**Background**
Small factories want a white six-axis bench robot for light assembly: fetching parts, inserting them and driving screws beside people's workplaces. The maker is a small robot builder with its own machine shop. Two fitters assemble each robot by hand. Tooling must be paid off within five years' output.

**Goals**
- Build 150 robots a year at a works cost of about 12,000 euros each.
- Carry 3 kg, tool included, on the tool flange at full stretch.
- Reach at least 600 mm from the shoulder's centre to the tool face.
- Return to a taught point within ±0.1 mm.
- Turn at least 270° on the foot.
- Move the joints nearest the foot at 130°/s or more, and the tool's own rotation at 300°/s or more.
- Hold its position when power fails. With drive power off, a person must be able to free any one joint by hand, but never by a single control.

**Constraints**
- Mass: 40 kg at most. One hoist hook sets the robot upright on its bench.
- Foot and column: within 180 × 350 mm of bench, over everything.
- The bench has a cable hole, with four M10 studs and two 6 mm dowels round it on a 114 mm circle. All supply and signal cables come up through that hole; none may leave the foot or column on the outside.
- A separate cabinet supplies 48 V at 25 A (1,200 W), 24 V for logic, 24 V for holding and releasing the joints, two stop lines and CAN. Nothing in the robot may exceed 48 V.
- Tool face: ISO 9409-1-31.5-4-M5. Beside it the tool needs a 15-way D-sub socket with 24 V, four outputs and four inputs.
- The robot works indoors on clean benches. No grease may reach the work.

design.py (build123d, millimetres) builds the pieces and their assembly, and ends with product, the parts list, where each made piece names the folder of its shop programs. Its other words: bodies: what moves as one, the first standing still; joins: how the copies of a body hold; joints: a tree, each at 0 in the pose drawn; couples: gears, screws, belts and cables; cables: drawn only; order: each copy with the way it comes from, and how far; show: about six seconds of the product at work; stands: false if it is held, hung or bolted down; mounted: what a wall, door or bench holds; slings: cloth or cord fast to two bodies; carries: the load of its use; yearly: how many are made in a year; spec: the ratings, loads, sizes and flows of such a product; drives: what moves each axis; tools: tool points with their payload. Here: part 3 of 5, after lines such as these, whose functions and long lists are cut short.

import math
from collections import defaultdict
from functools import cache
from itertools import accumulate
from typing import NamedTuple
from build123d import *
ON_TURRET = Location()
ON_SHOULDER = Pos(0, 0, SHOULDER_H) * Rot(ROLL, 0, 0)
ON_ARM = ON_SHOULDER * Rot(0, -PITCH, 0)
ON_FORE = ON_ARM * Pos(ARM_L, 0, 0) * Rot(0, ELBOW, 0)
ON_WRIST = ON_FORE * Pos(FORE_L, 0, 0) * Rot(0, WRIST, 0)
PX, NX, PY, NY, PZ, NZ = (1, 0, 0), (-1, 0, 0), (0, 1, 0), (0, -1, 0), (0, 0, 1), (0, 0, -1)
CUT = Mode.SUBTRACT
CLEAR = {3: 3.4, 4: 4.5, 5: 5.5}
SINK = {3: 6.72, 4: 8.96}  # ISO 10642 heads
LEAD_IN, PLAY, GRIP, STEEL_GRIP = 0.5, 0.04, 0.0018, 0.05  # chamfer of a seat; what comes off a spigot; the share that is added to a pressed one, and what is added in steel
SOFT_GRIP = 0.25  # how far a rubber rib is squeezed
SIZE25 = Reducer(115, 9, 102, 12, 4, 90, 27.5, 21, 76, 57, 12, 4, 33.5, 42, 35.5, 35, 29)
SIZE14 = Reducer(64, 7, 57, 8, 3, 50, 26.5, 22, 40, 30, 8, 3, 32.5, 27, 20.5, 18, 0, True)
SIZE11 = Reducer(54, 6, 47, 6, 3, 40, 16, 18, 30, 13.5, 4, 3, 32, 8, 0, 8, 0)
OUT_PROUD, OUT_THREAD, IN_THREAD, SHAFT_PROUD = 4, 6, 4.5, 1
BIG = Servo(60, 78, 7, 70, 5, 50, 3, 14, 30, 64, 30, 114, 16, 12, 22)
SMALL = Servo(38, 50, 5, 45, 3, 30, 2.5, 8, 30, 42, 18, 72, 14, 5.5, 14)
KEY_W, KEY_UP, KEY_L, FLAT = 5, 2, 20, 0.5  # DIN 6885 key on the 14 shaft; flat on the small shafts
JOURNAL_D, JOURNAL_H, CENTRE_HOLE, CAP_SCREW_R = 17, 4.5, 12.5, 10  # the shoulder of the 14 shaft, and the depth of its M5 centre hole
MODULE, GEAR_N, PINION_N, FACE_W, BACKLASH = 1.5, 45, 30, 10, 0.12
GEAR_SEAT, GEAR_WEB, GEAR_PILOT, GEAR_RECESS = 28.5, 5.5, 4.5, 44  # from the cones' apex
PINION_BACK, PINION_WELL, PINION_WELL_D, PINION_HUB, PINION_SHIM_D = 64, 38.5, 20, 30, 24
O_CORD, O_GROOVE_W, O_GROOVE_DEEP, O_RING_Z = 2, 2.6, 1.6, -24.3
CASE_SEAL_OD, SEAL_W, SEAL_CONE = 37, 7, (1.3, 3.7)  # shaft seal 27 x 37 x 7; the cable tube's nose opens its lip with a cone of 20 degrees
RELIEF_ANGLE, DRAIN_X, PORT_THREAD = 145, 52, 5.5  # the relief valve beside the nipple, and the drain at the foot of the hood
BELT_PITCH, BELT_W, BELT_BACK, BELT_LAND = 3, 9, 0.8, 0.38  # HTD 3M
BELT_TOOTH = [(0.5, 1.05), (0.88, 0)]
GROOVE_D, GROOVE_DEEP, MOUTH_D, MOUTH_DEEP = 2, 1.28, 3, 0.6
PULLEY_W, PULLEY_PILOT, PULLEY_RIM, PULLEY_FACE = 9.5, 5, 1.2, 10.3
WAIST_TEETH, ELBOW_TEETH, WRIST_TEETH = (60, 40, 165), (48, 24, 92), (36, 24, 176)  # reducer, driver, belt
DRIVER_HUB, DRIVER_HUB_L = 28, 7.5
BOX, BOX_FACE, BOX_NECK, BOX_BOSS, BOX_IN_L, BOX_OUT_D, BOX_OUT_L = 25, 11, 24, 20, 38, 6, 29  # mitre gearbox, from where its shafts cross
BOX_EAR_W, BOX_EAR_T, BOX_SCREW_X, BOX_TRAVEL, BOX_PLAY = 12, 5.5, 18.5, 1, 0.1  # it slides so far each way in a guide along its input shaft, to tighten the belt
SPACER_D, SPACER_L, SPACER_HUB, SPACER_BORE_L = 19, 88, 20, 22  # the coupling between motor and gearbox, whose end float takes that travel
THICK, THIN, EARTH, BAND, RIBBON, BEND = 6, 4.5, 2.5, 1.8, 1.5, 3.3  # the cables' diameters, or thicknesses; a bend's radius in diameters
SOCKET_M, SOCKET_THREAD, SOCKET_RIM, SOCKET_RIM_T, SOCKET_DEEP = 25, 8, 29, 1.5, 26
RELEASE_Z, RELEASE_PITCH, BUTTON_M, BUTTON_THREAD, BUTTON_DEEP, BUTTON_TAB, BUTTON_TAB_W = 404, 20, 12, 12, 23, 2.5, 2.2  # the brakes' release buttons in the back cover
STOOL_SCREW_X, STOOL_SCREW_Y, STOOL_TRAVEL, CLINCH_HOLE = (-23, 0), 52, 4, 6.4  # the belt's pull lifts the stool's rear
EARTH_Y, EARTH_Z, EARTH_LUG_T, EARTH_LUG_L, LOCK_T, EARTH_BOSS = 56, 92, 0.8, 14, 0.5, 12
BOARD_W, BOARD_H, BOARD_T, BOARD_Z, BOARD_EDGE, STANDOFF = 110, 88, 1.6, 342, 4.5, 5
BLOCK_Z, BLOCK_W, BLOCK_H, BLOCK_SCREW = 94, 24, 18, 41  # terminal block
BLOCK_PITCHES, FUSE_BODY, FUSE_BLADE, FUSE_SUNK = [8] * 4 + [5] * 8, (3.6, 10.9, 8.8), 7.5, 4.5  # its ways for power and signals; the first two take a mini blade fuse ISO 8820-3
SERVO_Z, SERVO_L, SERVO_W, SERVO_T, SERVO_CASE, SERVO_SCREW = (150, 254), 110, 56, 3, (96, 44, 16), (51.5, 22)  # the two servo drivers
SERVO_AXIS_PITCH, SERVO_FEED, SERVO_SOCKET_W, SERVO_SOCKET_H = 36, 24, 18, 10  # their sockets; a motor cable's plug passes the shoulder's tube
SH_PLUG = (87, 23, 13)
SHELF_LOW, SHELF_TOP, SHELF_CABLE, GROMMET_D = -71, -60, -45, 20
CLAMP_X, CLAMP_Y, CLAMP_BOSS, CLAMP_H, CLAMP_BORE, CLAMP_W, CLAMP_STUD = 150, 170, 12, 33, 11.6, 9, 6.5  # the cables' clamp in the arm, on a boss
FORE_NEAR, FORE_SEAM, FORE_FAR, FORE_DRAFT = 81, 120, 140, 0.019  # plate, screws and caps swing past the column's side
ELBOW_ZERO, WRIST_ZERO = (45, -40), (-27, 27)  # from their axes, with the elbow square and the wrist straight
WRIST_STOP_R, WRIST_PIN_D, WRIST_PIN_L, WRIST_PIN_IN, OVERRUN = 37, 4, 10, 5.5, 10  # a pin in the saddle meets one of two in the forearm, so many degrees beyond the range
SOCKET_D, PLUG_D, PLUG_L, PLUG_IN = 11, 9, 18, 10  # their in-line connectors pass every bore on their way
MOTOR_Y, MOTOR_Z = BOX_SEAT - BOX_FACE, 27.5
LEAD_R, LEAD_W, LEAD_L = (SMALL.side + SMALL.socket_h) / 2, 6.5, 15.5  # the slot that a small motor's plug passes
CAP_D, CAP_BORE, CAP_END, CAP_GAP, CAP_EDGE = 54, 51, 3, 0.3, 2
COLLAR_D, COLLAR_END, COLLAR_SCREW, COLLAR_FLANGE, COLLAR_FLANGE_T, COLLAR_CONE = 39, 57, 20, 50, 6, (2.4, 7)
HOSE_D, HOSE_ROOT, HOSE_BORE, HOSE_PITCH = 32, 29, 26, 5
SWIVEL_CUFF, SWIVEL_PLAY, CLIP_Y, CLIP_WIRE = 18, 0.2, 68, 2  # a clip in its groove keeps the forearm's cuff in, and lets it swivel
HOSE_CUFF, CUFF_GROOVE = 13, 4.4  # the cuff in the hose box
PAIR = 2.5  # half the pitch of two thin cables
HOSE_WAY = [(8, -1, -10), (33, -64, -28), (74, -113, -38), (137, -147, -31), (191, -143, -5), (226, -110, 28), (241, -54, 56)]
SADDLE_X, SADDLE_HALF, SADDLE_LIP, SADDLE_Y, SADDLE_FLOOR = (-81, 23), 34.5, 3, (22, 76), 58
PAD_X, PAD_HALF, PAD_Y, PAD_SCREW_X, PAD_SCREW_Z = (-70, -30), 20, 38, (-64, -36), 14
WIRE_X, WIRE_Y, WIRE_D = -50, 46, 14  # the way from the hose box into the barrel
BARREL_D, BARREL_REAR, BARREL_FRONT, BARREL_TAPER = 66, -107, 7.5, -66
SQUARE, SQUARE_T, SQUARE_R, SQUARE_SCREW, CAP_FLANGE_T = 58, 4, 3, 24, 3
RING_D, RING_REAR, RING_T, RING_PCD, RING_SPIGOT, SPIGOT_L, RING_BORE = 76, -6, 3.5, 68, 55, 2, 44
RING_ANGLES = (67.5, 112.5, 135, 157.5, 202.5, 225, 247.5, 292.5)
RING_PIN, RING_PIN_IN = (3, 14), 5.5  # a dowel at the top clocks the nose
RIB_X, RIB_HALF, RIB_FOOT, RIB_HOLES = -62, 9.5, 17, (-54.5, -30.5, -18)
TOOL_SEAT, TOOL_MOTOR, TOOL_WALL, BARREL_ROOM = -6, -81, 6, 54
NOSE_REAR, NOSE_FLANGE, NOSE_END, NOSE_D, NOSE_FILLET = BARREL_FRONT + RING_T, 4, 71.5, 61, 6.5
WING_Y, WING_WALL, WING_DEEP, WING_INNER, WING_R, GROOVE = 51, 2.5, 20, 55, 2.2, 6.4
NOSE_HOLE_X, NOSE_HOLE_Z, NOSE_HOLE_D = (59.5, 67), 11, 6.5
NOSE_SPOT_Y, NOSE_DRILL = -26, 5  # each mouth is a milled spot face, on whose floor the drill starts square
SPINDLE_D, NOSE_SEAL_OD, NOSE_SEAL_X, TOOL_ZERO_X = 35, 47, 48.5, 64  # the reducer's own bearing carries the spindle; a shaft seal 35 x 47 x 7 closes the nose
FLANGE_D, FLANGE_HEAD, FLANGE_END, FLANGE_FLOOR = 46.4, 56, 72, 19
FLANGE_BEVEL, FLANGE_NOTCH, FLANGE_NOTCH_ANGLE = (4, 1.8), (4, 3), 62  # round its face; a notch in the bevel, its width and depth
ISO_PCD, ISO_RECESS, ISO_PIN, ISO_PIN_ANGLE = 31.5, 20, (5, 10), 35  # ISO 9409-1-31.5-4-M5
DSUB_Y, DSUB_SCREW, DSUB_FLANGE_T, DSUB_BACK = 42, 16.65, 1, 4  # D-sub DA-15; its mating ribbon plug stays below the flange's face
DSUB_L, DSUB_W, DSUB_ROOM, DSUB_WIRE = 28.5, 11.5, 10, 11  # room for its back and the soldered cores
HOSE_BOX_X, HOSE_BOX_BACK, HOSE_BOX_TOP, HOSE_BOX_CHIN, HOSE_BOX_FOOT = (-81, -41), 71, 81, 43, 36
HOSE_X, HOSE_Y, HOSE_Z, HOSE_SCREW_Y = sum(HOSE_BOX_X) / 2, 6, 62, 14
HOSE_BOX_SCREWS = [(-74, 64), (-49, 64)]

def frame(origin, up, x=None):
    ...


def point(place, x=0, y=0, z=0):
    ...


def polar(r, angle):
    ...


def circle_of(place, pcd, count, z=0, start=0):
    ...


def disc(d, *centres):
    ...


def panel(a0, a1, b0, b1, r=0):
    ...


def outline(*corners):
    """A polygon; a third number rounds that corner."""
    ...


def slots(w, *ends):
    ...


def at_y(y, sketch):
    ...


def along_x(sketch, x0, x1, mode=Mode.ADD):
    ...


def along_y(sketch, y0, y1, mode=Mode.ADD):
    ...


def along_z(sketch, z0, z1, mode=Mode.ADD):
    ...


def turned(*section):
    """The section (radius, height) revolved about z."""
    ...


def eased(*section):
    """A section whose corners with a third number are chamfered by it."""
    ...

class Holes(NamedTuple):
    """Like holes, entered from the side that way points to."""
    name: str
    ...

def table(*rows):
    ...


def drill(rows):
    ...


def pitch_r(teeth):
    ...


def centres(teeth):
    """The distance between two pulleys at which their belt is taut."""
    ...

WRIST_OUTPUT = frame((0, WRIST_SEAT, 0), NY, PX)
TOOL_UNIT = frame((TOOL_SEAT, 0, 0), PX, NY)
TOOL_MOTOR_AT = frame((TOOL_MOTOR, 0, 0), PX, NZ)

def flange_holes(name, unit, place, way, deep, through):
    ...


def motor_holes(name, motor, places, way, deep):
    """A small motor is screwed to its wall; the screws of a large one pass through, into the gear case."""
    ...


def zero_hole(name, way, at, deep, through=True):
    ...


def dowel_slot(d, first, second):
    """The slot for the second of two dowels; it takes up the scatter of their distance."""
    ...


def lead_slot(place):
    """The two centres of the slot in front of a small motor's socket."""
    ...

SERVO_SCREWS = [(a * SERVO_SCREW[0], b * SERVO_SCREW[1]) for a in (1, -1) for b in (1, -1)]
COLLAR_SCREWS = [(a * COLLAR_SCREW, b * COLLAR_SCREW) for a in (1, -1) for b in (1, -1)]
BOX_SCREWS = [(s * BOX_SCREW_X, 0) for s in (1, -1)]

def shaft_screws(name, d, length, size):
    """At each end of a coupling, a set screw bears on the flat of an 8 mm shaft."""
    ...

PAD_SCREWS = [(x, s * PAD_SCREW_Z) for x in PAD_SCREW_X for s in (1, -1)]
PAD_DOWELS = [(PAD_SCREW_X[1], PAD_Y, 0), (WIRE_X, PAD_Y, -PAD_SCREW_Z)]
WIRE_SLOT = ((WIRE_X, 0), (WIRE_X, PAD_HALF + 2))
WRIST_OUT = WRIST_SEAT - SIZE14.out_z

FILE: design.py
SADDLE_HOLES = table(
    Holes("wrist pilot", PY, [(0, SADDLE_Y[1], 0)], SIZE14.out_d, SADDLE_Y[1] - WRIST_OUT, "seat"),
    Holes("barrel screws", PY, [(x, SADDLE_Y[1], z) for x, z in PAD_SCREWS], CLEAR[4], SADDLE_Y[1] - PAD_Y, through=True, head=(8, 28)),
    Holes("output screws", NY, [(x, SADDLE_FLOOR, z) for x, _, z in circle_of(WRIST_OUTPUT, SIZE14.out_pcd, SIZE14.out_bolts)], CLEAR[3], WRIST_OUT - SADDLE_FLOOR, through=True, head=(6, 9)),
    Holes("dowels", NY, PAD_DOWELS, 4, 6, "ream"),
    Holes("stop pin", PY, [(-WRIST_STOP_R, SADDLE_Y[1], 0)], WRIST_PIN_D, WRIST_PIN_IN, "ream"),
    zero_hole("wrist zero", PY, (WRIST_ZERO[0], SADDLE_Y[1], WRIST_ZERO[1]), 8, False),
    Holes("cable way", PZ, [(WIRE_X, WIRE_Y - 0.5, SADDLE_HALF)], WIRE_D + 2, SADDLE_LIP, through=True),
    Holes("hose box screws", NZ, [(*p, -SADDLE_HALF) for p in HOSE_BOX_SCREWS], CLEAR[4], 2 * SADDLE_HALF, through=True, head=(7.5, 2 * SADDLE_HALF - 10)))


def make_wrist_saddle():
    inner = SADDLE_HALF - SADDLE_LIP
    with BuildPart() as saddle:
        along_y(panel(*SADDLE_X, -SADDLE_HALF, SADDLE_HALF), *SADDLE_Y)
        along_y(panel(*SADDLE_X, -inner, inner), SADDLE_Y[0], SADDLE_FLOOR, CUT)
        along_y(panel(*PAD_X, -PAD_HALF, PAD_HALF), PAD_Y, SADDLE_FLOOR)
        along_y(slots(WIRE_D, WIRE_SLOT), PAD_Y, SADDLE_FLOOR, CUT)
        drill(SADDLE_HOLES)
    return saddle.part


def barrel_outside(stock=0):
    square, r = BARREL_REAR + SQUARE_T, BARREL_D / 2
    with BuildPart() as flange:
        along_x(panel(-SQUARE / 2, SQUARE / 2, -SQUARE / 2 - stock, SQUARE / 2 + stock, SQUARE_R), BARREL_REAR - stock, square + 1)
        along_z(outline((square - 0.3, -r), (square + 0.5, 0), (square - 0.3, r), (square + 2, r), (square + 2, -r)), -r, r, CUT)  # draft
    with BuildPart() as body:
        add(frame((0, 0, 0), PX) * turned((0, square - 1), (SQUARE / 2 - 0.5, square - 1), (r, BARREL_TAPER), (r, RING_REAR - 0.5), (RING_D / 2 + stock, RING_REAR), (RING_D / 2 + stock, BARREL_FRONT + stock), (0, BARREL_FRONT + stock)))
        add(flange.part)
        loft([at_y(6 - r, panel(RIB_X - 3, RING_REAR + 1, -RIB_FOOT, RIB_FOOT)), at_y(1.5 - RING_D / 2, panel(RIB_X, RING_REAR + 1, -RIB_HALF, RIB_HALF))], ruled=True)
        loft([at_y(r - 12, panel(PAD_X[0] - 1, PAD_X[1] + 1, -PAD_HALF - 1, PAD_HALF + 1, 4)), at_y(PAD_Y + stock, panel(*PAD_X, -PAD_HALF, PAD_HALF, 4))], ruled=True)
    return body.part


def barrel_room(stock=0):
    wall, r = TOOL_MOTOR + TOOL_WALL, BARREL_ROOM / 2
    return frame((0, 0, 0), PX) * turned((0, BARREL_REAR - stock - 1), (CAP_BORE / 2 - 2, BARREL_REAR - stock - 1), (CAP_BORE / 2 - 2, TOOL_MOTOR - 2), (SMALL.pilot / 2 - 2, TOOL_MOTOR - 2), (SMALL.pilot / 2 - 2, wall), (r - 1, wall),
                                         (r, TOOL_SEAT - 20, 4), (SIZE11.body / 2 - 2, TOOL_SEAT - 12), (SIZE11.body / 2 - 2, TOOL_SEAT + 2), (RING_SPIGOT / 2 - 2, TOOL_SEAT + 2), (RING_SPIGOT / 2 - 2, BARREL_FRONT + stock + 1), (0, BARREL_FRONT + stock + 1))


RING_SCREWS, RING_PIN_AT = [polar(RING_PCD / 2, a) for a in RING_ANGLES], (0, RING_PCD / 2)
SQUARE_SCREWS = [(a * SQUARE_SCREW, b * SQUARE_SCREW) for a in (1, -1) for b in (1, -1)]
BARREL_WINDOW = ((WIRE_X - 5, 0), (WIRE_X, 0))
BARREL_HOLES = table(
    Holes("ring seat", PX, [(BARREL_FRONT, 0, 0)], RING_SPIGOT, BARREL_FRONT - TOOL_SEAT, "seat"),
    Holes("reducer bore", PX, [(TOOL_SEAT, 0, 0)], SIZE11.body, SIZE11.depth, "seat", True),
    flange_holes("reducer screws", SIZE11, TOOL_UNIT * Rot(0, 0, 30), PX, 7, False),
    Holes("ring screws", PX, [(BARREL_FRONT, *p) for p in RING_SCREWS], 3, 6, "tap"),
    Holes("ring dowel", PX, [(BARREL_FRONT, *RING_PIN_AT)], RING_PIN[0], RING_PIN_IN, "ream"),
    Holes("motor room", NX, [(BARREL_REAR, 0, 0)], CAP_BORE, TOOL_MOTOR - BARREL_REAR, "recess"),
    Holes("motor pilot", NX, [(TOOL_MOTOR, 0, 0)], SMALL.pilot, TOOL_WALL, "seat", True),
    motor_holes("motor screws", SMALL, [TOOL_MOTOR_AT], NX, TOOL_WALL),
    Holes("cap flange screws", NX, [(BARREL_REAR, *p) for p in SQUARE_SCREWS], 3, SQUARE_T, "tap", True),
    Holes("saddle screws", PY, [(x, PAD_Y, z) for x, z in PAD_SCREWS], 4, 7, "tap"),
    Holes("dowel", PY, PAD_DOWELS[:1], 4, 5, "ream"),
    Holes("key holes", NY, [(x, 1.5 - RING_D / 2, 0) for x in RIB_HOLES], 5, RING_D / 2 - SIZE11.body / 2, through=True))


def saddle_dowel_slot():
    return dowel_slot(BARREL_HOLES["dowel"].d, *[(x, z) for x, _, z in PAD_DOWELS])


def make_wrist_barrel():
    with BuildPart() as barrel:
        add(barrel_outside())
        add(barrel_room(), mode=CUT)
        along_y(slots(WIRE_D, BARREL_WINDOW), BARREL_ROOM / 2 - 4, PAD_Y, CUT)
        along_y(saddle_dowel_slot(), PAD_Y - BARREL_HOLES["dowel"].deep, PAD_Y, CUT)
        along_x(slots(LEAD_W, [p[1:] for p in lead_slot(TOOL_MOTOR_AT)]), TOOL_MOTOR, TOOL_MOTOR + TOOL_WALL, CUT)
        drill(BARREL_HOLES)
    return barrel.part


def make_cap_flange():
    with BuildPart() as flange:
        with BuildSketch():
            RectangleRounded(SQUARE, SQUARE, SQUARE_R)
            add([disc(CAP_D + 0.3), disc(CLEAR[3], *SQUARE_SCREWS)], mode=CUT)
        extrude(amount=CAP_FLANGE_T)
    return flange.part


SPIGOT_R = (RING_SPIGOT - PLAY) / 2
RING_SECTION = eased((RING_BORE / 2, -SPIGOT_L, 0.3), (SPIGOT_R, -SPIGOT_L, 0.4), (SPIGOT_R, 0), (RING_D / 2, 0, LEAD_IN), (RING_D / 2, RING_T, LEAD_IN), (SPIGOT_R, RING_T), (SPIGOT_R, RING_T + SPIGOT_L, 0.4), (RING_BORE / 2, RING_T + SPIGOT_L, 0.3))
RING_HOLES = table(Holes("screws", PZ, [(*p, RING_T) for p in RING_SCREWS], CLEAR[3], RING_T, through=True), Holes("dowel", PZ, [(*RING_PIN_AT, RING_T)], CLEAR[3], RING_T, through=True))


def make_spacer_ring():
    with BuildPart() as ring:
        add(turned(*RING_SECTION))
        drill(RING_HOLES)
    return ring.part


def nose_section(d):
    """The round body or flange with the socket's wing."""
    with BuildSketch() as sketch:
        Circle(d / 2)
        add(panel(0, WING_Y, -NOSE_D / 2, NOSE_D / 2))
        if d > NOSE_D:
            fillet([v for v in sketch.vertices() if 0 < v.X < WING_Y - 1 and abs(v.Y) > 1], NOSE_FILLET)
    return sketch.sketch


def wing_pocket():
    with BuildSketch() as sketch:
        add(panel(WING_INNER / 2 - 9, WING_Y - WING_WALL, WING_WALL - NOSE_D / 2, NOSE_D / 2 - WING_WALL))
        Circle(WING_INNER / 2, mode=CUT)
        fillet([v for v in sketch.vertices() if abs(v.Y) > 1], WING_R)
    return sketch.sketch


WING_FLOOR = NOSE_END - WING_DEEP
DSUB_POCKET = (DSUB_Y - DSUB_W / 2, DSUB_Y + DSUB_W / 2, -DSUB_L / 2, DSUB_L / 2, 3.2)
NOSE_LOCKS = [(x, s * NOSE_HOLE_Z) for x in NOSE_HOLE_X for s in (1, -1)]
NOSE_HOLES = table(
    Holes("seal seat", PX, [(NOSE_END, 0, 0)], NOSE_SEAL_OD, NOSE_END - NOSE_SEAL_X, "seat"),
    zero_hole("tool zero", NZ, (TOOL_ZERO_X, 0, -NOSE_D / 2), (NOSE_D - NOSE_SEAL_OD) / 2 + 0.5),
    Holes("driver grooves", PX, [(NOSE_END, *p) for p in RING_SCREWS if p[0] > 0], GROOVE, NOSE_END - NOSE_REAR - NOSE_FLANGE, "flat"),
    Holes("socket screws", PX, [(WING_FLOOR, DSUB_Y, s * DSUB_SCREW) for s in (1, -1)], 3, 7.5, "tap"),
    Holes("spigot seat", NX, [(NOSE_REAR, 0, 0)], RING_SPIGOT, SPIGOT_L + 0.5, "seat"),
    Holes("spindle room", NX, [(NOSE_REAR + SPIGOT_L + 0.5, 0, 0)], RING_BORE, NOSE_SEAL_X - NOSE_REAR - SPIGOT_L - 0.5, "recess", True),
    Holes("ring screws", NX, [(NOSE_REAR, *p) for p in RING_SCREWS], CLEAR[3], NOSE_FLANGE, through=True),
    Holes("ring dowel", NX, [(NOSE_REAR, *RING_PIN_AT)], RING_PIN[0] + 0.1, NOSE_FLANGE, through=True),
    Holes("socket cable", NX, [(NOSE_REAR, DSUB_Y, 0)], DSUB_WIRE, WING_FLOOR - DSUB_ROOM - NOSE_REAR, through=True),
    Holes("tool lock spot faces", NY, [(x, -NOSE_D / 2, z) for x, z in NOSE_LOCKS], NOSE_HOLE_D, NOSE_D / 2 + NOSE_SPOT_Y, "recess"),
    Holes("tool lock holes", NY, [(x, NOSE_SPOT_Y, z) for x, z in NOSE_LOCKS], NOSE_DRILL, 8, through=True))


def make_nose():
    with BuildPart() as nose:
        along_x(nose_section(RING_D), NOSE_REAR, NOSE_REAR + NOSE_FLANGE)
        along_x(nose_section(NOSE_D), NOSE_REAR + NOSE_FLANGE, NOSE_END)
        along_x(wing_pocket(), WING_FLOOR, NOSE_END, CUT)
        along_x(panel(*DSUB_POCKET), WING_FLOOR - DSUB_ROOM, WING_FLOOR, CUT)
        drill(NOSE_HOLES)
    return nose.part


TOOL_OUT = TOOL_SEAT + SIZE11.out_z
FLANGE_SECTION = eased((0, TOOL_OUT), (SIZE11.out_d / 2, TOOL_OUT), (SIZE11.out_d / 2, TOOL_OUT - SPIGOT_L, 0.4), (SPINDLE_D / 2, TOOL_OUT - SPIGOT_L, 1),
                       (SPINDLE_D / 2, FLANGE_HEAD), (FLANGE_D / 2, FLANGE_HEAD, LEAD_IN), (FLANGE_D / 2, FLANGE_END - FLANGE_BEVEL[1]), (FLANGE_D / 2 - FLANGE_BEVEL[0], FLANGE_END),
                       (ISO_RECESS / 2, FLANGE_END, LEAD_IN), (ISO_RECESS / 2, FLANGE_FLOOR), (0, FLANGE_FLOOR))
NOTCH_ENDS = [polar(r, FLANGE_NOTCH_ANGLE) for r in ((FLANGE_D + FLANGE_NOTCH[0]) / 2 + 1, (FLANGE_D - FLANGE_NOTCH[0]) / 2 + 0.5)]
FLANGE_HOLES = table(
    Holes("tool screws", PZ, circle_of(Location(), ISO_PCD, 4, FLANGE_END, ISO_PIN_ANGLE + 45), 5, 8, "tap"),
    Holes("tool pin", PZ, [(*polar(ISO_PCD / 2, ISO_PIN_ANGLE), FLANGE_END)], ISO_PIN[0], 7, "ream"),
    zero_hole("tool zero", NX, (-FLANGE_D / 2, 0, TOOL_ZERO_X), 4, False),
    Holes("output screws", NZ, circle_of(Location(), SIZE11.out_pcd, SIZE11.out_bolts, TOOL_OUT), CLEAR[3], FLANGE_FLOOR - TOOL_OUT, through=True))


def make_tool_flange():
    with BuildPart() as flange:
        add(turned(*FLANGE_SECTION))
        along_z(slots(FLANGE_NOTCH[0], NOTCH_ENDS), FLANGE_END - FLANGE_NOTCH[1], FLANGE_END, CUT)
        drill(FLANGE_HOLES)
    return flange.part


HOSE_BOX_SIDE = [(HOSE_Y, HOSE_BOX_CHIN), (HOSE_BOX_FOOT, HOSE_BOX_CHIN, 5.5), (HOSE_BOX_FOOT, SADDLE_HALF), (HOSE_BOX_BACK, SADDLE_HALF), (HOSE_BOX_BACK, HOSE_BOX_TOP, 2), (HOSE_Y, HOSE_BOX_TOP, 2)]
HOSE_BOX_HALF, WRIST_CUFF_END = (HOSE_BOX_X[1] - HOSE_BOX_X[0]) / 2, HOSE_Y + HOSE_CUFF
HOSE_BOX_HOLES = table(
    Holes("hose seat", NY, [(HOSE_X, HOSE_Y, HOSE_Z)], HOSE_D, HOSE_CUFF, "seat"),
    Holes("cable room", NY, [(HOSE_X, WRIST_CUFF_END, HOSE_Z)], HOSE_BORE, WIRE_Y + 10 - WRIST_CUFF_END, "recess"),
    Holes("cable way", NZ, [(WIRE_X - 2, WIRE_Y, SADDLE_HALF)], WIRE_D + 2, HOSE_Z - SADDLE_HALF, "flat"),
    Holes("saddle screws", NZ, [(*p, SADDLE_HALF) for p in HOSE_BOX_SCREWS], 4, 7, "tap"),
    Holes("hose screw", PX, [(HOSE_BOX_X[1], HOSE_SCREW_Y, HOSE_Z)], 4, HOSE_BOX_HALF - HOSE_D / 2 + 0.5, "tap", True))


def make_hose_box():
    with BuildPart() as box:
        along_x(outline(*HOSE_BOX_SIDE), *HOSE_BOX_X)
        drill(HOSE_BOX_HOLES)
    return box.part


# ---------------------------------------------------------------- bought units
def reducer_holes(unit):
    low = -unit.in_z
    return {"housing": Holes("flange", PZ, circle_of(Location(), unit.pcd, unit.bolts, unit.flange_t), unit.bolt if unit.tapped else CLEAR[unit.bolt], unit.flange_t, "tap" if unit.tapped else "drill", True),
            "output": Holes("output", PZ, circle_of(Location(), unit.out_pcd, unit.out_bolts, unit.out_z), unit.out_bolt, OUT_THREAD, "tap", True),
            "input": Holes("input", NZ, circle_of(Location(), unit.in_pcd, 6, low) if unit.in_pcd else [], 3, IN_THREAD, "tap", True)}


def make_reducer_housing(unit):
    """Circular spline and the outer ring of the crossed roller bearing."""
    r, bore, out, top = unit.body / 2, unit.shaft / 2 + 0.4, unit.out_d / 2 + 0.4, unit.out_z - OUT_PROUD
    with BuildPart() as housing:
        add(turned(*eased((bore, -unit.depth), (r - 0.01, -unit.depth, 0.8), (r - 0.01, 0), (unit.od / 2, 0, 0.3), (unit.od / 2, unit.flange_t, 0.3), (r - 0.5, unit.flange_t), (r - 0.5, top, 0.8), (out, top), (out, 2),
                          (out - 3, 2), (out - 3, 4 - unit.depth), (bore, 4 - unit.depth))))
        drill(table(reducer_holes(unit)["housing"]))
    return housing.part


def make_reducer_output(unit):
    """The flexible cup on the inner ring of the bearing."""
    r, bore, cup = unit.out_d / 2 - 0.01, unit.shaft / 2 + 0.4, unit.out_d / 2 - 3
    middle = [(bore, unit.out_z), (bore, 2.4)] if unit.bore else [(0, unit.out_z), (0, 2.4)]
    with BuildPart() as output:
        add(turned(*eased(*middle, (cup - 1, 2.4), (cup - 1, 5 - unit.depth), (cup, 5 - unit.depth), (cup, 2.4), (r, 2.4), (r, unit.out_z, LEAD_IN))))
        drill(table(reducer_holes(unit)["output"]))
    return output.part


def make_reducer_input(unit):
    """The input shaft with the wave generator."""
    r, cam, top, low = unit.shaft / 2, unit.out_d / 2 - 4.4, unit.out_z + SHAFT_PROUD if unit.bore else 1.5, -unit.in_z
    end = [(unit.in_d / 2 - 0.01, low, 0.4), (unit.in_d / 2 - 0.01, -unit.depth - 0.4), (r, -unit.depth - 0.4)] if unit.in_pcd else [(r, low, 0.4)]
    with BuildPart() as shaft:
        add(turned(*eased((unit.bore / 2, low), *end, (r, 5 - unit.depth), (cam, 5 - unit.depth), (cam, 12 - unit.depth), (r, 12 - unit.depth), (r, top, 0.4), (unit.bore / 2, top))))
        if unit.in_pcd:
            drill(table(reducer_holes(unit)["input"]))
        else:
            along_z(panel(r - FLAT, r + 1, -r, r), low, low + 13, CUT)
    return shaft.part


def motor_section(motor, relieved=True):
    with BuildSketch() as sketch:
        Rectangle(motor.side, motor.side)
        Circle(motor.corner / 2, mode=Mode.INTERSECT)
        with PolarLocations(motor.pcd / 2, 4, 45):
            if relieved:  # room for the screws' heads and the driver
                with Locations((10, 0)):
                    SlotCenterToCenter(20, 1.7 * motor.bolt + 1.5, mode=CUT)
            else:
                Circle(CLEAR[motor.bolt] / 2, mode=CUT)
    return sketch.sketch


def make_motor_stator(motor):
    with BuildPart() as stator:
        along_z(motor_section(motor, False), -motor.flange_t, 0)
        along_z(motor_section(motor), -motor.stator_l, -motor.flange_t)
        add(turned(*eased((0, 0), (motor.pilot / 2 - 0.01, 0), (motor.pilot / 2 - 0.01, motor.pilot_h, 0.4), (0, motor.pilot_h))))
        along_z(disc(motor.side / 2 + 1), 5 - motor.stator_l, -motor.flange_t - 5, CUT)
        along_z(disc((JOURNAL_D if motor == BIG else motor.shaft) + 0.1), -motor.stator_l, motor.pilot_h, CUT)
    return stator.part


def make_motor_brake(motor):
    low = -motor.stator_l - motor.brake_l
    with BuildPart() as brake:
        along_z(motor_section(motor), low, -motor.stator_l)
        along_z(disc(0.7 * motor.side + 1), -motor.stator_l - 5.2, -motor.stator_l - 1.8, CUT)
        along_z(disc(motor.shaft + 0.6), low, -motor.stator_l, CUT)
        along_y(panel(-motor.socket_w / 2, motor.socket_w / 2, low + 2, low + 2 + motor.socket_l), motor.side / 2, motor.side / 2 + motor.socket_h)  # keyed 12-pole socket of the hybrid cable
        fillet(brake.edges().filter_by(Axis.Z).group_by(Axis.Y)[-1], 1.5)
    return brake.part


SHAFT_THREAD = Holes("centre hole", PZ, [(0, 0, BIG.shaft_l)], 5, CENTRE_HOLE, "tap", True)
CAP_THREADS = Holes("cap screws", NZ, [(s * CAP_SCREW_R, 0, -SMALL.length) for s in (1, -1)], 3, 5.6, "tap", True)


def make_motor_encoder(motor):
    top = -motor.stator_l - motor.brake_l
    with BuildPart() as encoder:
        along_z(motor_section(motor), -motor.length, top)
        along_z(disc(0.6 * motor.side + 1), top - 5, top, CUT)
        if motor == SMALL:
            drill(table(CAP_THREADS))
    return encoder.part


def make_motor_rotor(motor):
    """Shaft with magnets, brake disc and code disc."""
    r, top = motor.shaft / 2, -motor.stator_l - motor.brake_l
    with BuildPart() as rotor:
        add(turned(*eased((0, top - 3), (r, top - 3), (r, motor.shaft_l, LEAD_IN), (0, motor.shaft_l))))
        along_z(disc(motor.side / 2), 5.5 - motor.stator_l, -motor.flange_t - 5.5)
        along_z(disc(0.7 * motor.side), -motor.stator_l - 5, -motor.stator_l - 2)
        along_z(disc(0.6 * motor.side), top - 3, top - 2)
        if motor == BIG:
            along_x(panel(-KEY_W / 2, KEY_W / 2, motor.shaft_l - KEY_L - 3, motor.shaft_l - 3, 2), 0, r + KEY_UP)
            along_z(disc(JOURNAL_D), -motor.flange_t - 5.5, JOURNAL_H)
            drill(table(SHAFT_THREAD))
        else:
            along_z(panel(r - FLAT, r + 1, -r, r), motor.shaft_l - KEY_L, motor.shaft_l, CUT)
    return rotor.part


def bevel_gear(teeth, mate, hub):
    """A straight bevel gear whose cones meet at the origin; hub: its section from the heel round to the toe."""
    cone, reach = math.atan2(teeth, mate), MODULE * math.hypot(teeth, mate) / 2
    on_cone = lambda s, h: (s * math.sin(cone) + h * math.cos(cone), h * math.sin(cone) - s * math.cos(cone))
    virtual, pressure, toe = reach * math.tan(cone), math.radians(20), reach - FACE_W
    involute = lambda a: math.tan(a) - a

    def flank(h, side, z):
        half = (math.pi * MODULE + BACKLASH) / (4 * virtual) - involute(pressure) + involute(math.acos(min(1, virtual * math.cos(pressure) / (virtual + h))))
        r, depth = on_cone(reach, h)
        return polar(r * z / depth, side * math.degrees(half) / math.cos(cone))

    heights = [MODULE * k for k in (-1.25, -0.4, 0.35, 1.1)]
    near, far = [[(*flank(h, side, z), z) for side in (-1, 1) for h in heights[::-side]] for z in (on_cone(toe, 3)[1], on_cone(reach, -4)[1])]
    gap = Solid(Shell([Face(Wire.make_polygon(corners)) for corners in (near, far, *[(near[k - 1], near[k], far[k], far[k - 1]) for k in range(len(near))])])).fix()
    with BuildPart() as gear:
        add(turned(on_cone(toe, -2.5), on_cone(toe, MODULE * toe / reach), on_cone(reach, MODULE), on_cone(reach, -4), *hub(on_cone(reach, -4), on_cone(toe, -2.5))))
        with PolarLocations(0, teeth, 180 / teeth if teeth > mate else 0):
            add(gap, mode=CUT)
    return gear.part


GEAR_SCREWS = Holes("screws", PZ, circle_of(Location(), SIZE25.in_pcd, 6, GEAR_WEB - GEAR_SEAT), CLEAR[3], GEAR_WEB, through=True)


def keyed_bore(z0, z1):
    along_z(disc(BIG.shaft + 0.02), z0, z1, CUT)
    along_z(panel(0, BIG.shaft / 2 + KEY_UP + 0.3, -KEY_W / 2 - 0.01, KEY_W / 2 + 0.01), z0, z1, CUT)


def make_bevel_gear():
    back, web = -GEAR_SEAT - GEAR_PILOT, GEAR_WEB - GEAR_SEAT
    with BuildPart() as gear:
        add(bevel_gear(GEAR_N, PINION_N, lambda heel, toe: [(heel[0], back), (SIZE25.in_d / 2, back), (SIZE25.in_d / 2, -GEAR_SEAT), (SIZE25.bore / 2, -GEAR_SEAT), (SIZE25.bore / 2, web), (GEAR_RECESS / 2, web), (GEAR_RECESS / 2, toe[1])]))
        drill(table(GEAR_SCREWS))
    return gear.part


def make_bevel_pinion():
    """An end screw draws it against the shim on the shoulder of the motor's shaft."""
    with BuildPart() as pinion:
        add(bevel_gear(PINION_N, GEAR_N, lambda heel, toe: [(PINION_HUB / 2, heel[1]), (PINION_HUB / 2, -PINION_BACK), (0, -PINION_BACK), (0, toe[1])]))
        keyed_bore(-PINION_BACK, 0)
        along_z(disc(PINION_WELL_D), -PINION_WELL, 0, CUT)
    return pinion.part


def driver_thread(teeth):
    if teeth == WAIST_TEETH[1]:
        return Holes("set screw", PX, [(DRIVER_HUB / 2, 0, PULLEY_FACE / 2 + PULLEY_RIM + DRIVER_HUB_L / 2)], 5, DRIVER_HUB / 2 - BIG.shaft / 2 - KEY_UP, "tap", True)
    return Holes("set screw", PX, [(pitch_r(teeth), 0, 0)], 4, pitch_r(teeth) - BOX_OUT_D / 2 + FLAT, "tap", True)


def make_driver_pulley(teeth):
    """A flanged HTD 3M pulley; z = 0 is the middle of the belt."""
    r, half = pitch_r(teeth) - BELT_LAND, PULLEY_FACE / 2
    with BuildPart() as pulley:
        with BuildSketch(Plane.XY.offset(-half)):
            Circle(r)
            with PolarLocations(r - GROOVE_DEEP + GROOVE_D / 2, teeth):
                Circle(GROOVE_D / 2, mode=CUT)
        extrude(amount=PULLEY_FACE)
        for z in (half, -half - PULLEY_RIM):
            along_z(disc(2 * r + 4.5), z, z + PULLEY_RIM)
        if teeth == WAIST_TEETH[1]:
            along_z(disc(DRIVER_HUB), half + PULLEY_RIM, half + PULLEY_RIM + DRIVER_HUB_L)
            keyed_bore(-20, 20)
        else:
            along_z(disc(BOX_OUT_D + 0.02), -20, 20, CUT)
        drill(table(driver_thread(teeth)))
    return pulley.part


def belt_point(teeth, s, h):
    """The point s along the loop, clockwise from the top of the large pulley, and h outside the pitch line."""
    r1, r2, c = pitch_r(teeth[0]), pitch_r(teeth[1]), centres(teeth)
    a = math.asin((r1 - r2) / c)
    run, wrap = c * math.cos(a), r2 * (math.pi - 2 * a)
    if s < run:
        return (r1 + h) * math.sin(a) + s * math.cos(a), (r1 + h) * math.cos(a) - s * math.sin(a)
    if s < run + wrap:
        t = math.pi / 2 - a - (s - run) / r2
        return c + (r2 + h) * math.cos(t), (r2 + h) * math.sin(t)
    if s < 2 * run + wrap:
        s -= run + wrap
        return c + (r2 + h) * math.sin(a) - s * math.cos(a), -(r2 + h) * math.cos(a) - s * math.sin(a)
    t = a - math.pi / 2 - (s - 2 * run - wrap) / r1
    return (r1 + h) * math.cos(t), (r1 + h) * math.sin(t)


def belt_phases(teeth):
    """The turns of both pulleys at which their grooves take the belt's teeth."""
    c = centres(teeth)
    x1, y1 = belt_point(teeth, (teeth[2] - 0.5) * BELT_PITCH, 0)
    x2, y2 = belt_point(teeth, (int(c / BELT_PITCH) + 2.5) * BELT_PITCH, 0)
    return math.degrees(math.atan2(y1, x1)) % (360 / teeth[0]), math.degrees(math.atan2(y2, x2 - c)) % (360 / teeth[1])


def make_belt(teeth):
    c, r1, r2 = centres(teeth), pitch_r(teeth[0]) + BELT_BACK, pitch_r(teeth[1]) + BELT_BACK
    tooth = [(-u, deep) for u, deep in BELT_TOOTH[::-1]] + BELT_TOOTH
    inside = [belt_point(teeth, (k + 0.5) * BELT_PITCH + u, -BELT_LAND - deep) for k in range(teeth[2]) for u, deep in tooth]
    a = math.asin((r1 - r2) / c)
    top1, top2 = (r1 * math.sin(a), r1 * math.cos(a)), (c + r2 * math.sin(a), r2 * math.cos(a))
    with BuildPart() as belt:
        with BuildLine(mode=Mode.PRIVATE) as back:
            Line(top1, top2)
            ThreePointArc(top2, (c + r2, 0), (top2[0], -top2[1]))
            Line((top2[0], -top2[1]), (top1[0], -top1[1]))
            ThreePointArc((top1[0], -top1[1]), (-r1, 0), top1)
        along_z(Face(back.wire(), [Wire.make_polygon(inside)]), -BELT_W / 2, BELT_W / 2)
    return belt.part


BOX_THREADS = Holes("mounting", PY, [(x, BOX_FACE, z) for x, z in BOX_SCREWS], 4, BOX_EAR_T, "tap", True)
SPACER_THREADS = shaft_screws("set screws", SPACER_D, SPACER_L, 4)
MITRE_R, MITRE_FACE = 10, 4.3  # module 1, 20 teeth


def make_gearbox_housing():
    """Mitre gearbox: the input looks along -x, the output along +y."""
    with BuildPart() as housing:
        along_y(panel(-BOX_NECK, BOX / 2, -BOX / 2, BOX / 2, 2), -BOX / 2, BOX_FACE)
        along_y(panel(0, BOX_NECK, -BOX_EAR_W / 2, BOX_EAR_W / 2, 2), BOX_FACE - BOX_EAR_T, BOX_FACE)
        along_y(disc(BOX_BOSS), BOX_FACE, FORE_SEAM - MOTOR_Y)
        Box(2 * MITRE_R + 1, 2 * MITRE_R + 1, 2 * MITRE_R + 1, mode=CUT)
        along_x(disc(SMALL.shaft + 0.1), -BOX_NECK, 0, CUT)
        along_y(disc(BOX_OUT_D + 0.1), 0, BOX, CUT)
        drill(table(BOX_THREADS))
    return housing.part


def gearbox_shaft(d, length):
    """A shaft with a flat, along z from the middle of the gearbox, and its mitre gear's pitch cone."""
    toe = MITRE_R - MITRE_FACE / math.sqrt(2)
    with BuildPart() as shaft:
        add(turned(*eased((0, toe), (toe - 0.2, toe), (MITRE_R - 0.2, MITRE_R), (d / 2, MITRE_R + 0.3), (d / 2, length, 0.4), (0, length))))
        along_z(panel(d / 2 - FLAT, d, -d, d), length - 13, length, CUT)
    return shaft.part


def make_gearbox_input():
    return gearbox_shaft(SMALL.shaft, BOX_IN_L)


def make_gearbox_output():
    return gearbox_shaft(BOX_OUT_D, BOX_OUT_L)

def make_spacer_coupling():
    """Two jaw joints with a tube between them take up offset, angle and end float."""
    with BuildPart() as coupling:
        along_z(disc(SPACER_D), 0, SPACER_L)
        chamfer(coupling.edges().filter_by(GeomType.CIRCLE), LEAD_IN)
        for z in (SPACER_HUB - 6, SPACER_HUB, SPACER_L - SPACER_HUB - 1, SPACER_L - SPACER_HUB + 5):  # the gaps beside each spider
            add(make_ring(SPACER_D - 4, SPACER_D + 1, 1).moved(Pos(0, 0, z)), mode=CUT)
        for z in (0, SPACER_L - SPACER_BORE_L):
            along_z(disc(SMALL.shaft + 0.02), z, z + SPACER_BORE_L, CUT)
        drill(table(SPACER_THREADS))
    return coupling.part


def make_lip_seal(shaft, outside):
    """Its open side is at z = 0."""
    r, od, w = shaft / 2, outside / 2, SEAL_W
    return turned((od - 0.4, 0), (od, 0.7), (od, w), (r + 1.5, w), (r + 1.4, w - 2), (r, 2), (r + 1.6, 0.4), (r + 2.6, 1.2), (r + 2.4, w - 1.8), (od - 1.6, w - 1.8), (od - 1.6, 0))


def make_o_ring():
    with BuildPart() as ring:
        Torus((SIZE25.body + O_CORD) / 2, O_CORD / 2)
    return ring.part


def make_grease_nipple():
    """DIN 71412 A, M6; z = 0 is the underside of its hexagon."""
    with BuildPart() as nipple:
        with BuildSketch():
            RegularPolygon(3.5, 6, major_radius=False)
        extrude(amount=3)
        add(turned(*eased((0, -PORT_THREAD), (3, -PORT_THREAD, 0.6), (3, 3), (2.45, 4.4), (2.45, 5.8), (3.25, 6.8), (3.25, 7.9), (1.6, 10.5), (0, 10.5))))
        along_z(disc(2.5), -PORT_THREAD, 3, CUT)
    return nipple.part


def make_relief_valve():
    """M6; z = 0 is the underside of its hexagon."""
    with BuildPart() as valve:
        with BuildSketch():
            RegularPolygon(4.5, 6, major_radius=False)
        extrude(amount=5)
        add(turned(*eased((0, -PORT_THREAD), (3, -PORT_THREAD, 0.6), (3, 5), (4, 5), (4, 9, 0.5), (2, 9), (2, 10.5, 0.5), (0, 10.5))))
        along_z(disc(3), -PORT_THREAD, 7, CUT)
    return valve.part


def make_drain_plug():
    """M6, with a sealing ring bonded under its head; z = 0 is that face."""
    with BuildPart() as plug:
        add(turned(*eased((0, -PORT_THREAD), (3, -PORT_THREAD, 0.6), (3, 0), (5.25, 0), (5.25, 3.3, 0.8), (0, 3.3))))
        with BuildSketch(Plane.XY.offset(3.3)):
            RegularPolygon(2, 6, major_radius=False)
        extrude(amount=-2.5, mode=CUT)
    return plug.part


CUFF_END, CLIP_Z = COLLAR_END + SWIVEL_CUFF, (HOSE_ROOT + CLIP_WIRE) / 2 + 0.1
COLLAR_THREADS = Holes("screws", NY, [(x, FORE_NEAR, z) for x, z in COLLAR_SCREWS], 3, COLLAR_FLANGE_T, "tap", True)


def make_hose_fitting():
    """The cuff comes in from the front, up to a shoulder; the leads pass on into the forearm."""
    with BuildPart() as fitting:
        add(frame((0, 0, 0), PY) * turned((0, COLLAR_END), (COLLAR_D / 2 - COLLAR_CONE[0], COLLAR_END), (COLLAR_D / 2, COLLAR_END + COLLAR_CONE[1]), (COLLAR_D / 2, FORE_NEAR), (0, FORE_NEAR)))
        along_y(panel(-COLLAR_FLANGE / 2, COLLAR_FLANGE / 2, -COLLAR_FLANGE / 2, COLLAR_FLANGE / 2, 4), FORE_NEAR, FORE_NEAR + COLLAR_FLANGE_T)
        along_y(disc(HOSE_D + SWIVEL_PLAY), COLLAR_END, CUFF_END, CUT)
        along_y(disc(HOSE_BORE), CUFF_END, FORE_NEAR + COLLAR_FLANGE_T, CUT)
        along_x(disc(CLIP_WIRE, (CLIP_Y, CLIP_Z), (CLIP_Y, -CLIP_Z)), -COLLAR_D / 2, 7.5, CUT)
        drill(table(COLLAR_THREADS))
    return fitting.part


def make_hose_clip():
    """A hairpin whose legs spring against their holes in the fitting and cross the cuff's groove."""
    back = COLLAR_D / 2 + CLIP_WIRE
    half = [(7, CLIP_Z), (7 - back, CLIP_Z), (-back, 6)]
    with BuildPart() as clip:
        with BuildLine() as way:
            FilletPolyline(*half, *[(x, -y) for x, y in half[::-1]], radius=3)
        with BuildSketch(Plane((*half[0], 0), z_dir=NX)):
            Circle(CLIP_WIRE / 2)
        sweep(path=way.wire())
    return clip.part


@cache
def hose_line():
    """The middle of the hose between its cuffs, seen from the forearm."""
    way = [(0, COLLAR_END - 1, 0), *HOSE_WAY, point(ON_FORE.inverse() * ON_WRIST, HOSE_X, HOSE_Y - 1, HOSE_Z)]
    return Edge.make_spline(way, [Vector(NY), Vector(PY)], parameters=[0, *accumulate(map(math.dist, way, way[1:]))], scale=False)


def across_hose(t, sketch, more=0):
    """The sketch square to the hose, at the share t of its length and so much further on."""
    at, way = hose_line() @ t, hose_line() % t
    return Plane(at + way * more, way.cross(Vector(PZ)), way) * sketch


def along_hose(sketch, ends, mode=Mode.ADD):
    loft([across_hose(0, sketch, -ends[0]), *[across_hose(k / 40, sketch) for k in range(41)], across_hose(1, sketch, ends[1])], ruled=True, mode=mode)


def make_hose():
    """The wrist's two leads are drawn through it, plugs first. A split insert in the wrist's cuff grips them; the forearm's cuff swivels round them, so they twist along the whole hose."""
    ribs, cuffs, full = round(hose_line().length / HOSE_PITCH), (SWIVEL_CUFF + 1, HOSE_CUFF + 1), disc(HOSE_D)
    ribbed = [across_hose((k + share) / ribs, disc(d)) for k in range(ribs) for share, d in ((0.5, HOSE_ROOT), (1, HOSE_D))]
    groove, clip_groove = disc(HOSE_D + 2) - disc(HOSE_ROOT), CLIP_WIRE + 2 * SWIVEL_PLAY
    with BuildPart() as hose:
        loft([across_hose(0, full, -cuffs[0]), across_hose(0, full), *ribbed, across_hose(1, full, cuffs[1])], ruled=True)
        along_hose(disc(HOSE_BORE), (cuffs[0] + 1, cuffs[1] - 3), CUT)
        extrude(across_hose(0, groove, COLLAR_END - 1 - CLIP_Y), clip_groove / 2, both=True, mode=CUT)
        extrude(across_hose(1, groove, HOSE_SCREW_Y + 1 - HOSE_Y), CUFF_GROOVE / 2, both=True, mode=CUT)
        for side in (1, -1):
            along_hose(disc(THIN, (0, side * PAIR)), (cuffs[0], cuffs[1] - 1))
    return hose.part


def make_lead_socket():
    """In-line socket; z = 0 is its back."""
    r, bore, floor = SOCKET_D / 2, (PLUG_D + PLAY) / 2, PLUG_L - PLUG_IN
    with BuildPart() as socket:
        add(turned(*eased((0, 0), (r, 0, 1.5), (r, PLUG_L, 0.3), (bore, PLUG_L, 0.3), (bore, floor), (0, floor))))
        along_z(panel(PLUG_D / 2 - FLAT, bore + 0.2, -0.7, 0.7), floor, PLUG_L - 1)  # key
    return socket.part


def make_lead_plug():
    """Push-pull plug; z = 0 is its nose."""
    with BuildPart() as plug:
        add(turned(*eased((0, 0), (PLUG_D / 2, 0, LEAD_IN), (PLUG_D / 2, PLUG_L, 1.5), (0, PLUG_L))))
        along_z(panel(PLUG_D / 2 - FLAT, PLUG_D, -0.75, 0.75), 0, PLUG_IN, CUT)  # keyway
    return plug.part


def make_base_socket():
    """Push-pull socket; z = 0 is the back of its rim, and the plug comes from +z."""
    with BuildPart() as socket:
        add(turned((0, -SOCKET_DEEP), (10.5, -SOCKET_DEEP), (10.5, -SOCKET_THREAD), (SOCKET_M / 2, -SOCKET_THREAD), (SOCKET_M / 2, 0), (SOCKET_RIM / 2, 0), (SOCKET_RIM / 2, SOCKET_RIM_T - 0.1), (9.5, SOCKET_RIM_T - 0.1), (9.5, -16), (0, -16)))
        along_z(panel(9, 11, -1.5, 1.5), -6, SOCKET_RIM_T, CUT)  # keyway
        along_z(disc(3, *[(0, s * SOCKET_RIM / 2) for s in (1, -1)]), 0, SOCKET_RIM_T, CUT)  # notches for a pin spanner
    return socket.part


def make_tool_socket():
    """D-sub DA-15; z = 0 is the back of its flange."""
    with BuildPart() as socket:
        along_z(panel(-13.8, 13.8, -5.4, 5.4, 3), -DSUB_BACK, 0)
        along_z(panel(-19.6, 19.6, -6.25, 6.25, 1.5), 0, DSUB_FLANGE_T)
        along_z(outline((-12.3, 4, 1.5), (-11, -4, 1.5), (11, -4, 1.5), (12.3, 4, 1.5)), DSUB_FLANGE_T, 7)
        along_z(disc(1, *[((k - (n - 1) / 2) * 2.74, y) for n, y in ((8, 1.42), (7, -1.42)) for k in range(n)]), 3, 7, CUT)
        along_z(disc(3.2, (-DSUB_SCREW, 0), (DSUB_SCREW, 0)), 0, DSUB_FLANGE_T, CUT)
    return socket.part


BLOCK_WAYS = [sum(BLOCK_PITCHES) / 2 - end + pitch / 2 for end, pitch in zip(accumulate(BLOCK_PITCHES), BLOCK_PITCHES)]
FUSE_SEATS = [Pos(-way, 1, BLOCK_H - FUSE_SUNK) for way in BLOCK_WAYS[:2]]


def make_blade_fuse(blade=0.8):
    """z = 0 is the underside of its body."""
    thick, wide, high = FUSE_BODY
    with BuildPart() as fuse:
        along_z(panel(-thick / 2, thick / 2, -wide / 2, wide / 2, 0.5), 0, high)
        for s in (1, -1):
            along_z(panel(-blade / 2, blade / 2, s * (wide / 2 - 2.8), s * wide / 2), -FUSE_BLADE, 0)
    return fuse.part


def make_terminal_block():
    """Its lower row, with the waist's flat cables, unplugs. The two fused ways are bridged there, and so are the two for 0 V."""
    half, row, fuse = sum(BLOCK_PITCHES) / 2 + 1, BLOCK_W / 2 - 2.7, make_blade_fuse(0.76)  # its forks grip the blades
    with BuildPart() as block:
        along_z(panel(-BLOCK_SCREW - 4, BLOCK_SCREW + 4, -BLOCK_W / 2, BLOCK_W / 2, 2), 0, 3)
        along_z(panel(-half, half, -BLOCK_W / 2, BLOCK_W / 2), 3, BLOCK_H)
        along_z(panel(-half, half, 2.7 - row, 3.3 - row), BLOCK_H - 2, BLOCK_H, CUT)
        along_z(disc(CLEAR[3], (-BLOCK_SCREW, 0), (BLOCK_SCREW, 0)), 0, 3, CUT)
        along_z(disc(3.4, *[(-way, s * row) for way in BLOCK_WAYS for s in (1, -1)]), BLOCK_H - 3, BLOCK_H, CUT)
        with Locations(*FUSE_SEATS):
            add(fuse, mode=CUT)
    return block.part


def make_release_button():
    """Momentary push button; z = 0 is the underside of its bezel."""
    r, back = BUTTON_M / 2, 5 - BUTTON_DEEP
    with BuildPart() as button:
        add(turned(*eased((0, back), (r - 1, back), (r - 1, -BUTTON_THREAD), (r, -BUTTON_THREAD), (r, 0), (r + 1, 0), (r + 1, 1.5, 0.8), (4.7, 1.5), (4.7, 0), (4.5, 0), (4.5, 1.8, 0.25), (0, 1.8))))
        for s in (1, -1):  # solder tabs
            along_z(panel(s * BUTTON_TAB - 0.25, s * BUTTON_TAB + 0.25, -BUTTON_TAB_W / 2, BUTTON_TAB_W / 2), -BUTTON_DEEP, back)
    return button.part


def make_servo_driver():
    """The carrier takes its heat. Three keyed sockets for phases and earth look along +y, those for supply and signals along -y."""
    long, wide, high = SERVO_CASE
    with BuildPart() as driver:
        along_z(panel(-SERVO_L / 2, SERVO_L / 2, -SERVO_W / 2, SERVO_W / 2, 2), 0, SERVO_T)
        along_z(panel(-long / 2, long / 2, -wide / 2, wide / 2, 2), SERVO_T, high)
        for x, side, w in [(k * SERVO_AXIS_PITCH, 1, SERVO_SOCKET_W) for k in (-1, 0, 1)] + [(s * SERVO_FEED, -1, 34) for s in (1, -1)]:
            along_z(panel(x - w / 2, x + w / 2, side * wide / 2, side * SERVO_W / 2), SERVO_T, SERVO_T + SERVO_SOCKET_H)
        along_z(disc(CLEAR[3], *SERVO_SCREWS), 0, SERVO_T, CUT)
    return driver.part


def make_standoff():
    with BuildPart() as standoff:
        with BuildSketch():
            RegularPolygon(2.75, 6, major_radius=False)
        extrude(amount=STANDOFF)
        along_z(disc(3), -4, 0)
        along_z(disc(3), 0.8, STANDOFF, CUT)
    return standoff.part


def make_earth_lug():
    """Crimped ring terminal for M4."""
    with BuildPart() as lug:
        along_z(disc(8), 0, EARTH_LUG_T)
        along_z(panel(-2, 2, -EARTH_LUG_L, 0), 0, EARTH_LUG_T)
        along_y(disc(4, (0, 2.2)), -EARTH_LUG_L, -6)
        along_z(disc(4.3), 0, EARTH_LUG_T, CUT)
    return lug.part


def make_lock_washer():
    with BuildPart() as washer:
        with BuildSketch():
            Circle(4)
            Circle(2.15, mode=CUT)
            with PolarLocations(4, 8):
                Rectangle(1.8, 0.8, mode=CUT)
        extrude(amount=LOCK_T)
    return washer.part


def make_cable_clamp(high, bore):
    """A post with a strap that is drawn tight round the cables; z = 0 is its foot."""
    with BuildPart() as clamp:
        along_z(disc(4), -CLAMP_STUD, 0)
        along_z(disc(8), 0, high)
        along_x(disc(bore + 4, (0, high)), -CLAMP_W / 2, CLAMP_W / 2)
        along_x(disc(bore, (0, high)), -CLAMP_W / 2, CLAMP_W / 2, CUT)
    return clamp.part


def make_grommet():
    """Grips the pitch motor's cable in the shelf, whose hole lets the plug through; z = 0 is the shelf's top."""
    r, bore, low = GROMMET_D / 2 + SOFT_GRIP, THICK / 2, SHELF_LOW - SHELF_TOP
    return turned(*eased((bore, low, 0.8), (r, low, 0.8), (r, 0), (r + 2, 0), (r + 2, 2, 0.5), (bore, 2, 0.8)))


def make_hole_plug(hole):
    """A soft domed plug whose three ribs grip a cast wall of any thickness; z = 0 is the underside of its head."""
    r, head, high, rib = hole / 2 - 0.4, hole + 3, 2.5, 1.5
    ribs = [p for k in range(1, 4) for p in ((r, -k * rib + 0.4), (hole / 2 + SOFT_GRIP, -k * rib + 0.4), (hole / 2 + SOFT_GRIP, -k * rib), (r, -k * rib - 0.7))]
    return turned((0, high), (head / 4, high), (head / 2 - 0.6, 0.65 * high), (head / 2, 0.3 * high), (head / 2, 0), (r, 0), *ribs, (r - 1.2, ribs[-1][1]), (r - 1.2, 0), (0, 0))


def make_panel_plug():
    """Domed hole plug for sheet of 0.8 to 3.2, behind which its four fingers wedge; z = 0 is the underside of its head."""
    r, head, high, deep, catch = SH_PLUG[2] / 2 - 0.05, 16.5, 1.6, 9.5, 3.8
    with BuildPart() as plug:
        add(turned((0, high), (head / 4, high - 0.25), (head / 2, high - 1), (head / 2, 0), (r, 0), (r, -0.4), (r + 0.38, -catch), (r - 0.5, -deep), (r - 1.1, -deep), (r - 1.1, 0), (0, 0)))
        with Locations((0, 0, -deep)), PolarLocations(0, 2, 0, 180):
            Box(head, 1.6, deep - 0.8, align=(Align.CENTER, Align.CENTER, Align.MIN), mode=CUT)
    return plug.part


def make_ring(bore, outside, thick):
    """A washer or shim."""
    return turned((bore / 2, 0), (outside / 2, 0), (outside / 2, thick), (bore / 2, thick))


def make_clinch_nut():
    """M5; z = 0 lies on the sheet."""
    return turned((2.5, -0.9), (CLINCH_HOLE / 2, -0.9), (CLINCH_HOLE / 2, 0), (4.35, 0), (4.35, 2), (2.5, 2))


def make_nut(d):
    """ISO 4032, or a push button's thin nut."""
    flats, high = {4: (7, 3.2), 5: (8, 4.7), BUTTON_M: (14, 3)}[d]
    with BuildPart() as nut:
        with BuildSketch():
            RegularPolygon(flats / 2, 6, major_radius=False)
        extrude(amount=high)
        add(turned(*eased((d / 2, 0), (0.6 * flats, 0, 0.1 * flats), (0.6 * flats, high, 0.1 * flats), (d / 2, high))), mode=Mode.INTERSECT)
    return nut.part


def make_dowel(d, length, m6=0):
    return turned(*eased((0, 0), ((d + m6) / 2, 0, d / 10), ((d + m6) / 2, length, d / 10), (0, length)))


def make_screw(standard, d, length):
    """z = 0 is the face that bears on the work, or the top of a countersunk or set screw."""
    r = d / 2
    head, high, key = {"ISO4762": {3: (5.5, 3, 2.5), 4: (7, 4, 3), 5: (8.5, 5, 4)}, "ISO7380": {3: (5.7, 1.65, 2)}, "ISO10642": {3: (SINK[3], 0, 2), 4: (SINK[4], 0, 2.5)}, "ISO4026": {3: (3, 0, 1.5), 4: (4, 0, 2), 5: (5, 0, 2.5)}}[standard][d]
    top = {"ISO4762": [(r, 0), (head / 2, 0), (head / 2, high, d / 10)], "ISO7380": [(r, 0), (head / 2, 0), (head / 2, 0.25), (head * 0.42, high * 0.55), (head * 0.24, high)],
           "ISO10642": [(r, r - head / 2), (head / 2, 0)], "ISO4026": [(r, 0)]}[standard]
    with BuildPart() as screw:
        add(turned(*eased((0, -length), (r, -length, 0.12 * d), *top, (0, high))))
        with BuildSketch(Plane.XY.offset(high)):
            RegularPolygon(key / 2, 6, major_radius=False)
        extrude(amount=-0.4 * d, mode=CUT)
    return screw.part


# ---------------------------------------------------------------- fitting pieces to bodies
FRAMES = {"base": Location(), "turret": ON_TURRET, "shoulder": ON_SHOULDER, "upper arm": ON_ARM, "forearm": ON_FORE, "wrist": ON_WRIST, "flange": ON_WRIST}
PLACES, BODIES = defaultdict(list), {name: [] for name in FRAMES}
JOINTS, COUPLES, JOINS, DRIVES = {}, [], [], []
HERE = Location()


def heading(place, way=PZ):
    return [round(v, 6) + 0.0 for v in (place * Pos(way)).position - place.position]


def fit(piece, body, *places):
    """Sets copies of a piece on a body, each place seen from its link, and gives their names."""
    first = len(PLACES[piece]) + 1
    PLACES[piece] += [FRAMES[body] * place for place in places]
    names = [f"{piece}-{first + k}" for k in range(len(places))]
    BODIES[body] += names
    return names


def last(piece):
    return f"{piece}-{len(PLACES[piece])}"


def put(piece, body, place, way=PZ, travel=120):
    """One step of the assembly: the copies come from that side of their own frame."""
    places = place if isinstance(place, list) else [place]
    return [{"put": fit(piece, body, *places), "from": heading(FRAMES[body] * places[0], way), "travel": travel}]


def along(step, link, *moves):
    """The same steps, but the last comes in by several straight moves, listed from its place outward."""
    return step[:-1] + [{"put": step[-1]["put"], "path": [heading(FRAMES[link], move) for move in moves]}]


def from_behind(step):
    """Comes in by the column's open back, over the post, and is then set down on the deck."""
    return along(step, "turret", (0, 0, 25), (-120, 0, 0))


def pressed(piece, body, place, into, way=PZ, travel=120, join="press"):
    step = put(piece, body, place, way, travel)
    JOINS.extend([name, into, join] for name in step[0]["put"])
    return step


def pinned(piece, body, holes, into, place=HERE):
    """Pins that are pressed to the floor of their blind holes."""
    return pressed(piece, body, on_holes(place, holes, -holes.deep), into)


def laid(piece, body, place):
    return [{"put": fit(piece, body, place), "in_place": "wound"}]


def together(*steps):
    return [{**steps[0][0], "put": [name for step in steps for name in step[0]["put"]]}]


def aside(name, link, place, way, travel, *steps):
    """A group that is built on the bench and then put in."""
    return [{"group": name, "steps": sum(steps, [])}, {"put": ["@" + name], "from": heading(FRAMES[link] * place, way), "travel": travel}]


def hinge(name, on, moves, place, link=None, limits=None):
    where = FRAMES[link or on] * place
    JOINTS[name] = {"name": name, "type": "hinge", "on": on, "moves": moves, "at": list(point(where)), "axis": heading(where), **({"range": [round(v, 1) for v in limits]} if limits else {})}


def spins(name, link, place):
    """A body that spins on a link, about the z of its place."""
    FRAMES[name], BODIES[name] = FRAMES[link], []
    hinge(name, link, name, place)
    return name


def geared(follows, drive, ratio, *between, unit=True):
    COUPLES.append({"follows": follows, "drive": drive, "ratio": ratio, "between": list(between), **({"unit": True} if unit else {})})


def on_holes(place, holes, lift=0):
    return [place * screw for screw in holes.screws(lift)]


def set_screw(piece, body, place, holes, tip, length):
    """Set screws whose tips bear at that radius."""
    return put(piece, body, [place * frame((tip + length, 0, p[2]), PX) for p in holes.at], travel=60)


def sunk_screw(body, holes, deep):
    """A set screw whose tip bears so deep under its hole's mouth."""
    return put("Set screw M4x5", body, holes.screws(5 - deep), travel=60)


def reducer(axis, size, unit, place, turn, fixed, output, output_place=None, way=PZ, housing_turn=0):
    spins(axis + " input", fixed, place)
    step = together(put(size + " reducer housing", fixed, place * Rot(0, 0, housing_turn), way), put(size + " reducer output", output, output_place),
                    put(size + " reducer input", axis + " input", place * Rot(0, 0, turn)))
    side = round(Vector(JOINTS[axis]["axis"]).dot(Vector(JOINTS[axis + " input"]["axis"]))) * (1 if JOINTS[axis]["on"] == fixed else -1)
    geared(axis + " input", axis, -side * RATIOS[unit], last(size + " reducer input"), last(size + " reducer output"))
    return step


def motor(axis, size, link, place, rotor_place):
    spins(axis + " rotor", link, rotor_place)
    step = together(*[put(f"{size} motor {part}", link, place, NZ, 160) for part in ("stator", "brake", "encoder")], put(size + " motor rotor", axis + " rotor", rotor_place))
    rated, peak, speed = RATINGS[axis]
    DRIVES.append({"joint": axis, "by": [last(size + " motor stator"), last(size + " motor rotor")], "rated": rated, "peak": peak, "speed": speed, "brake": True})
    return step
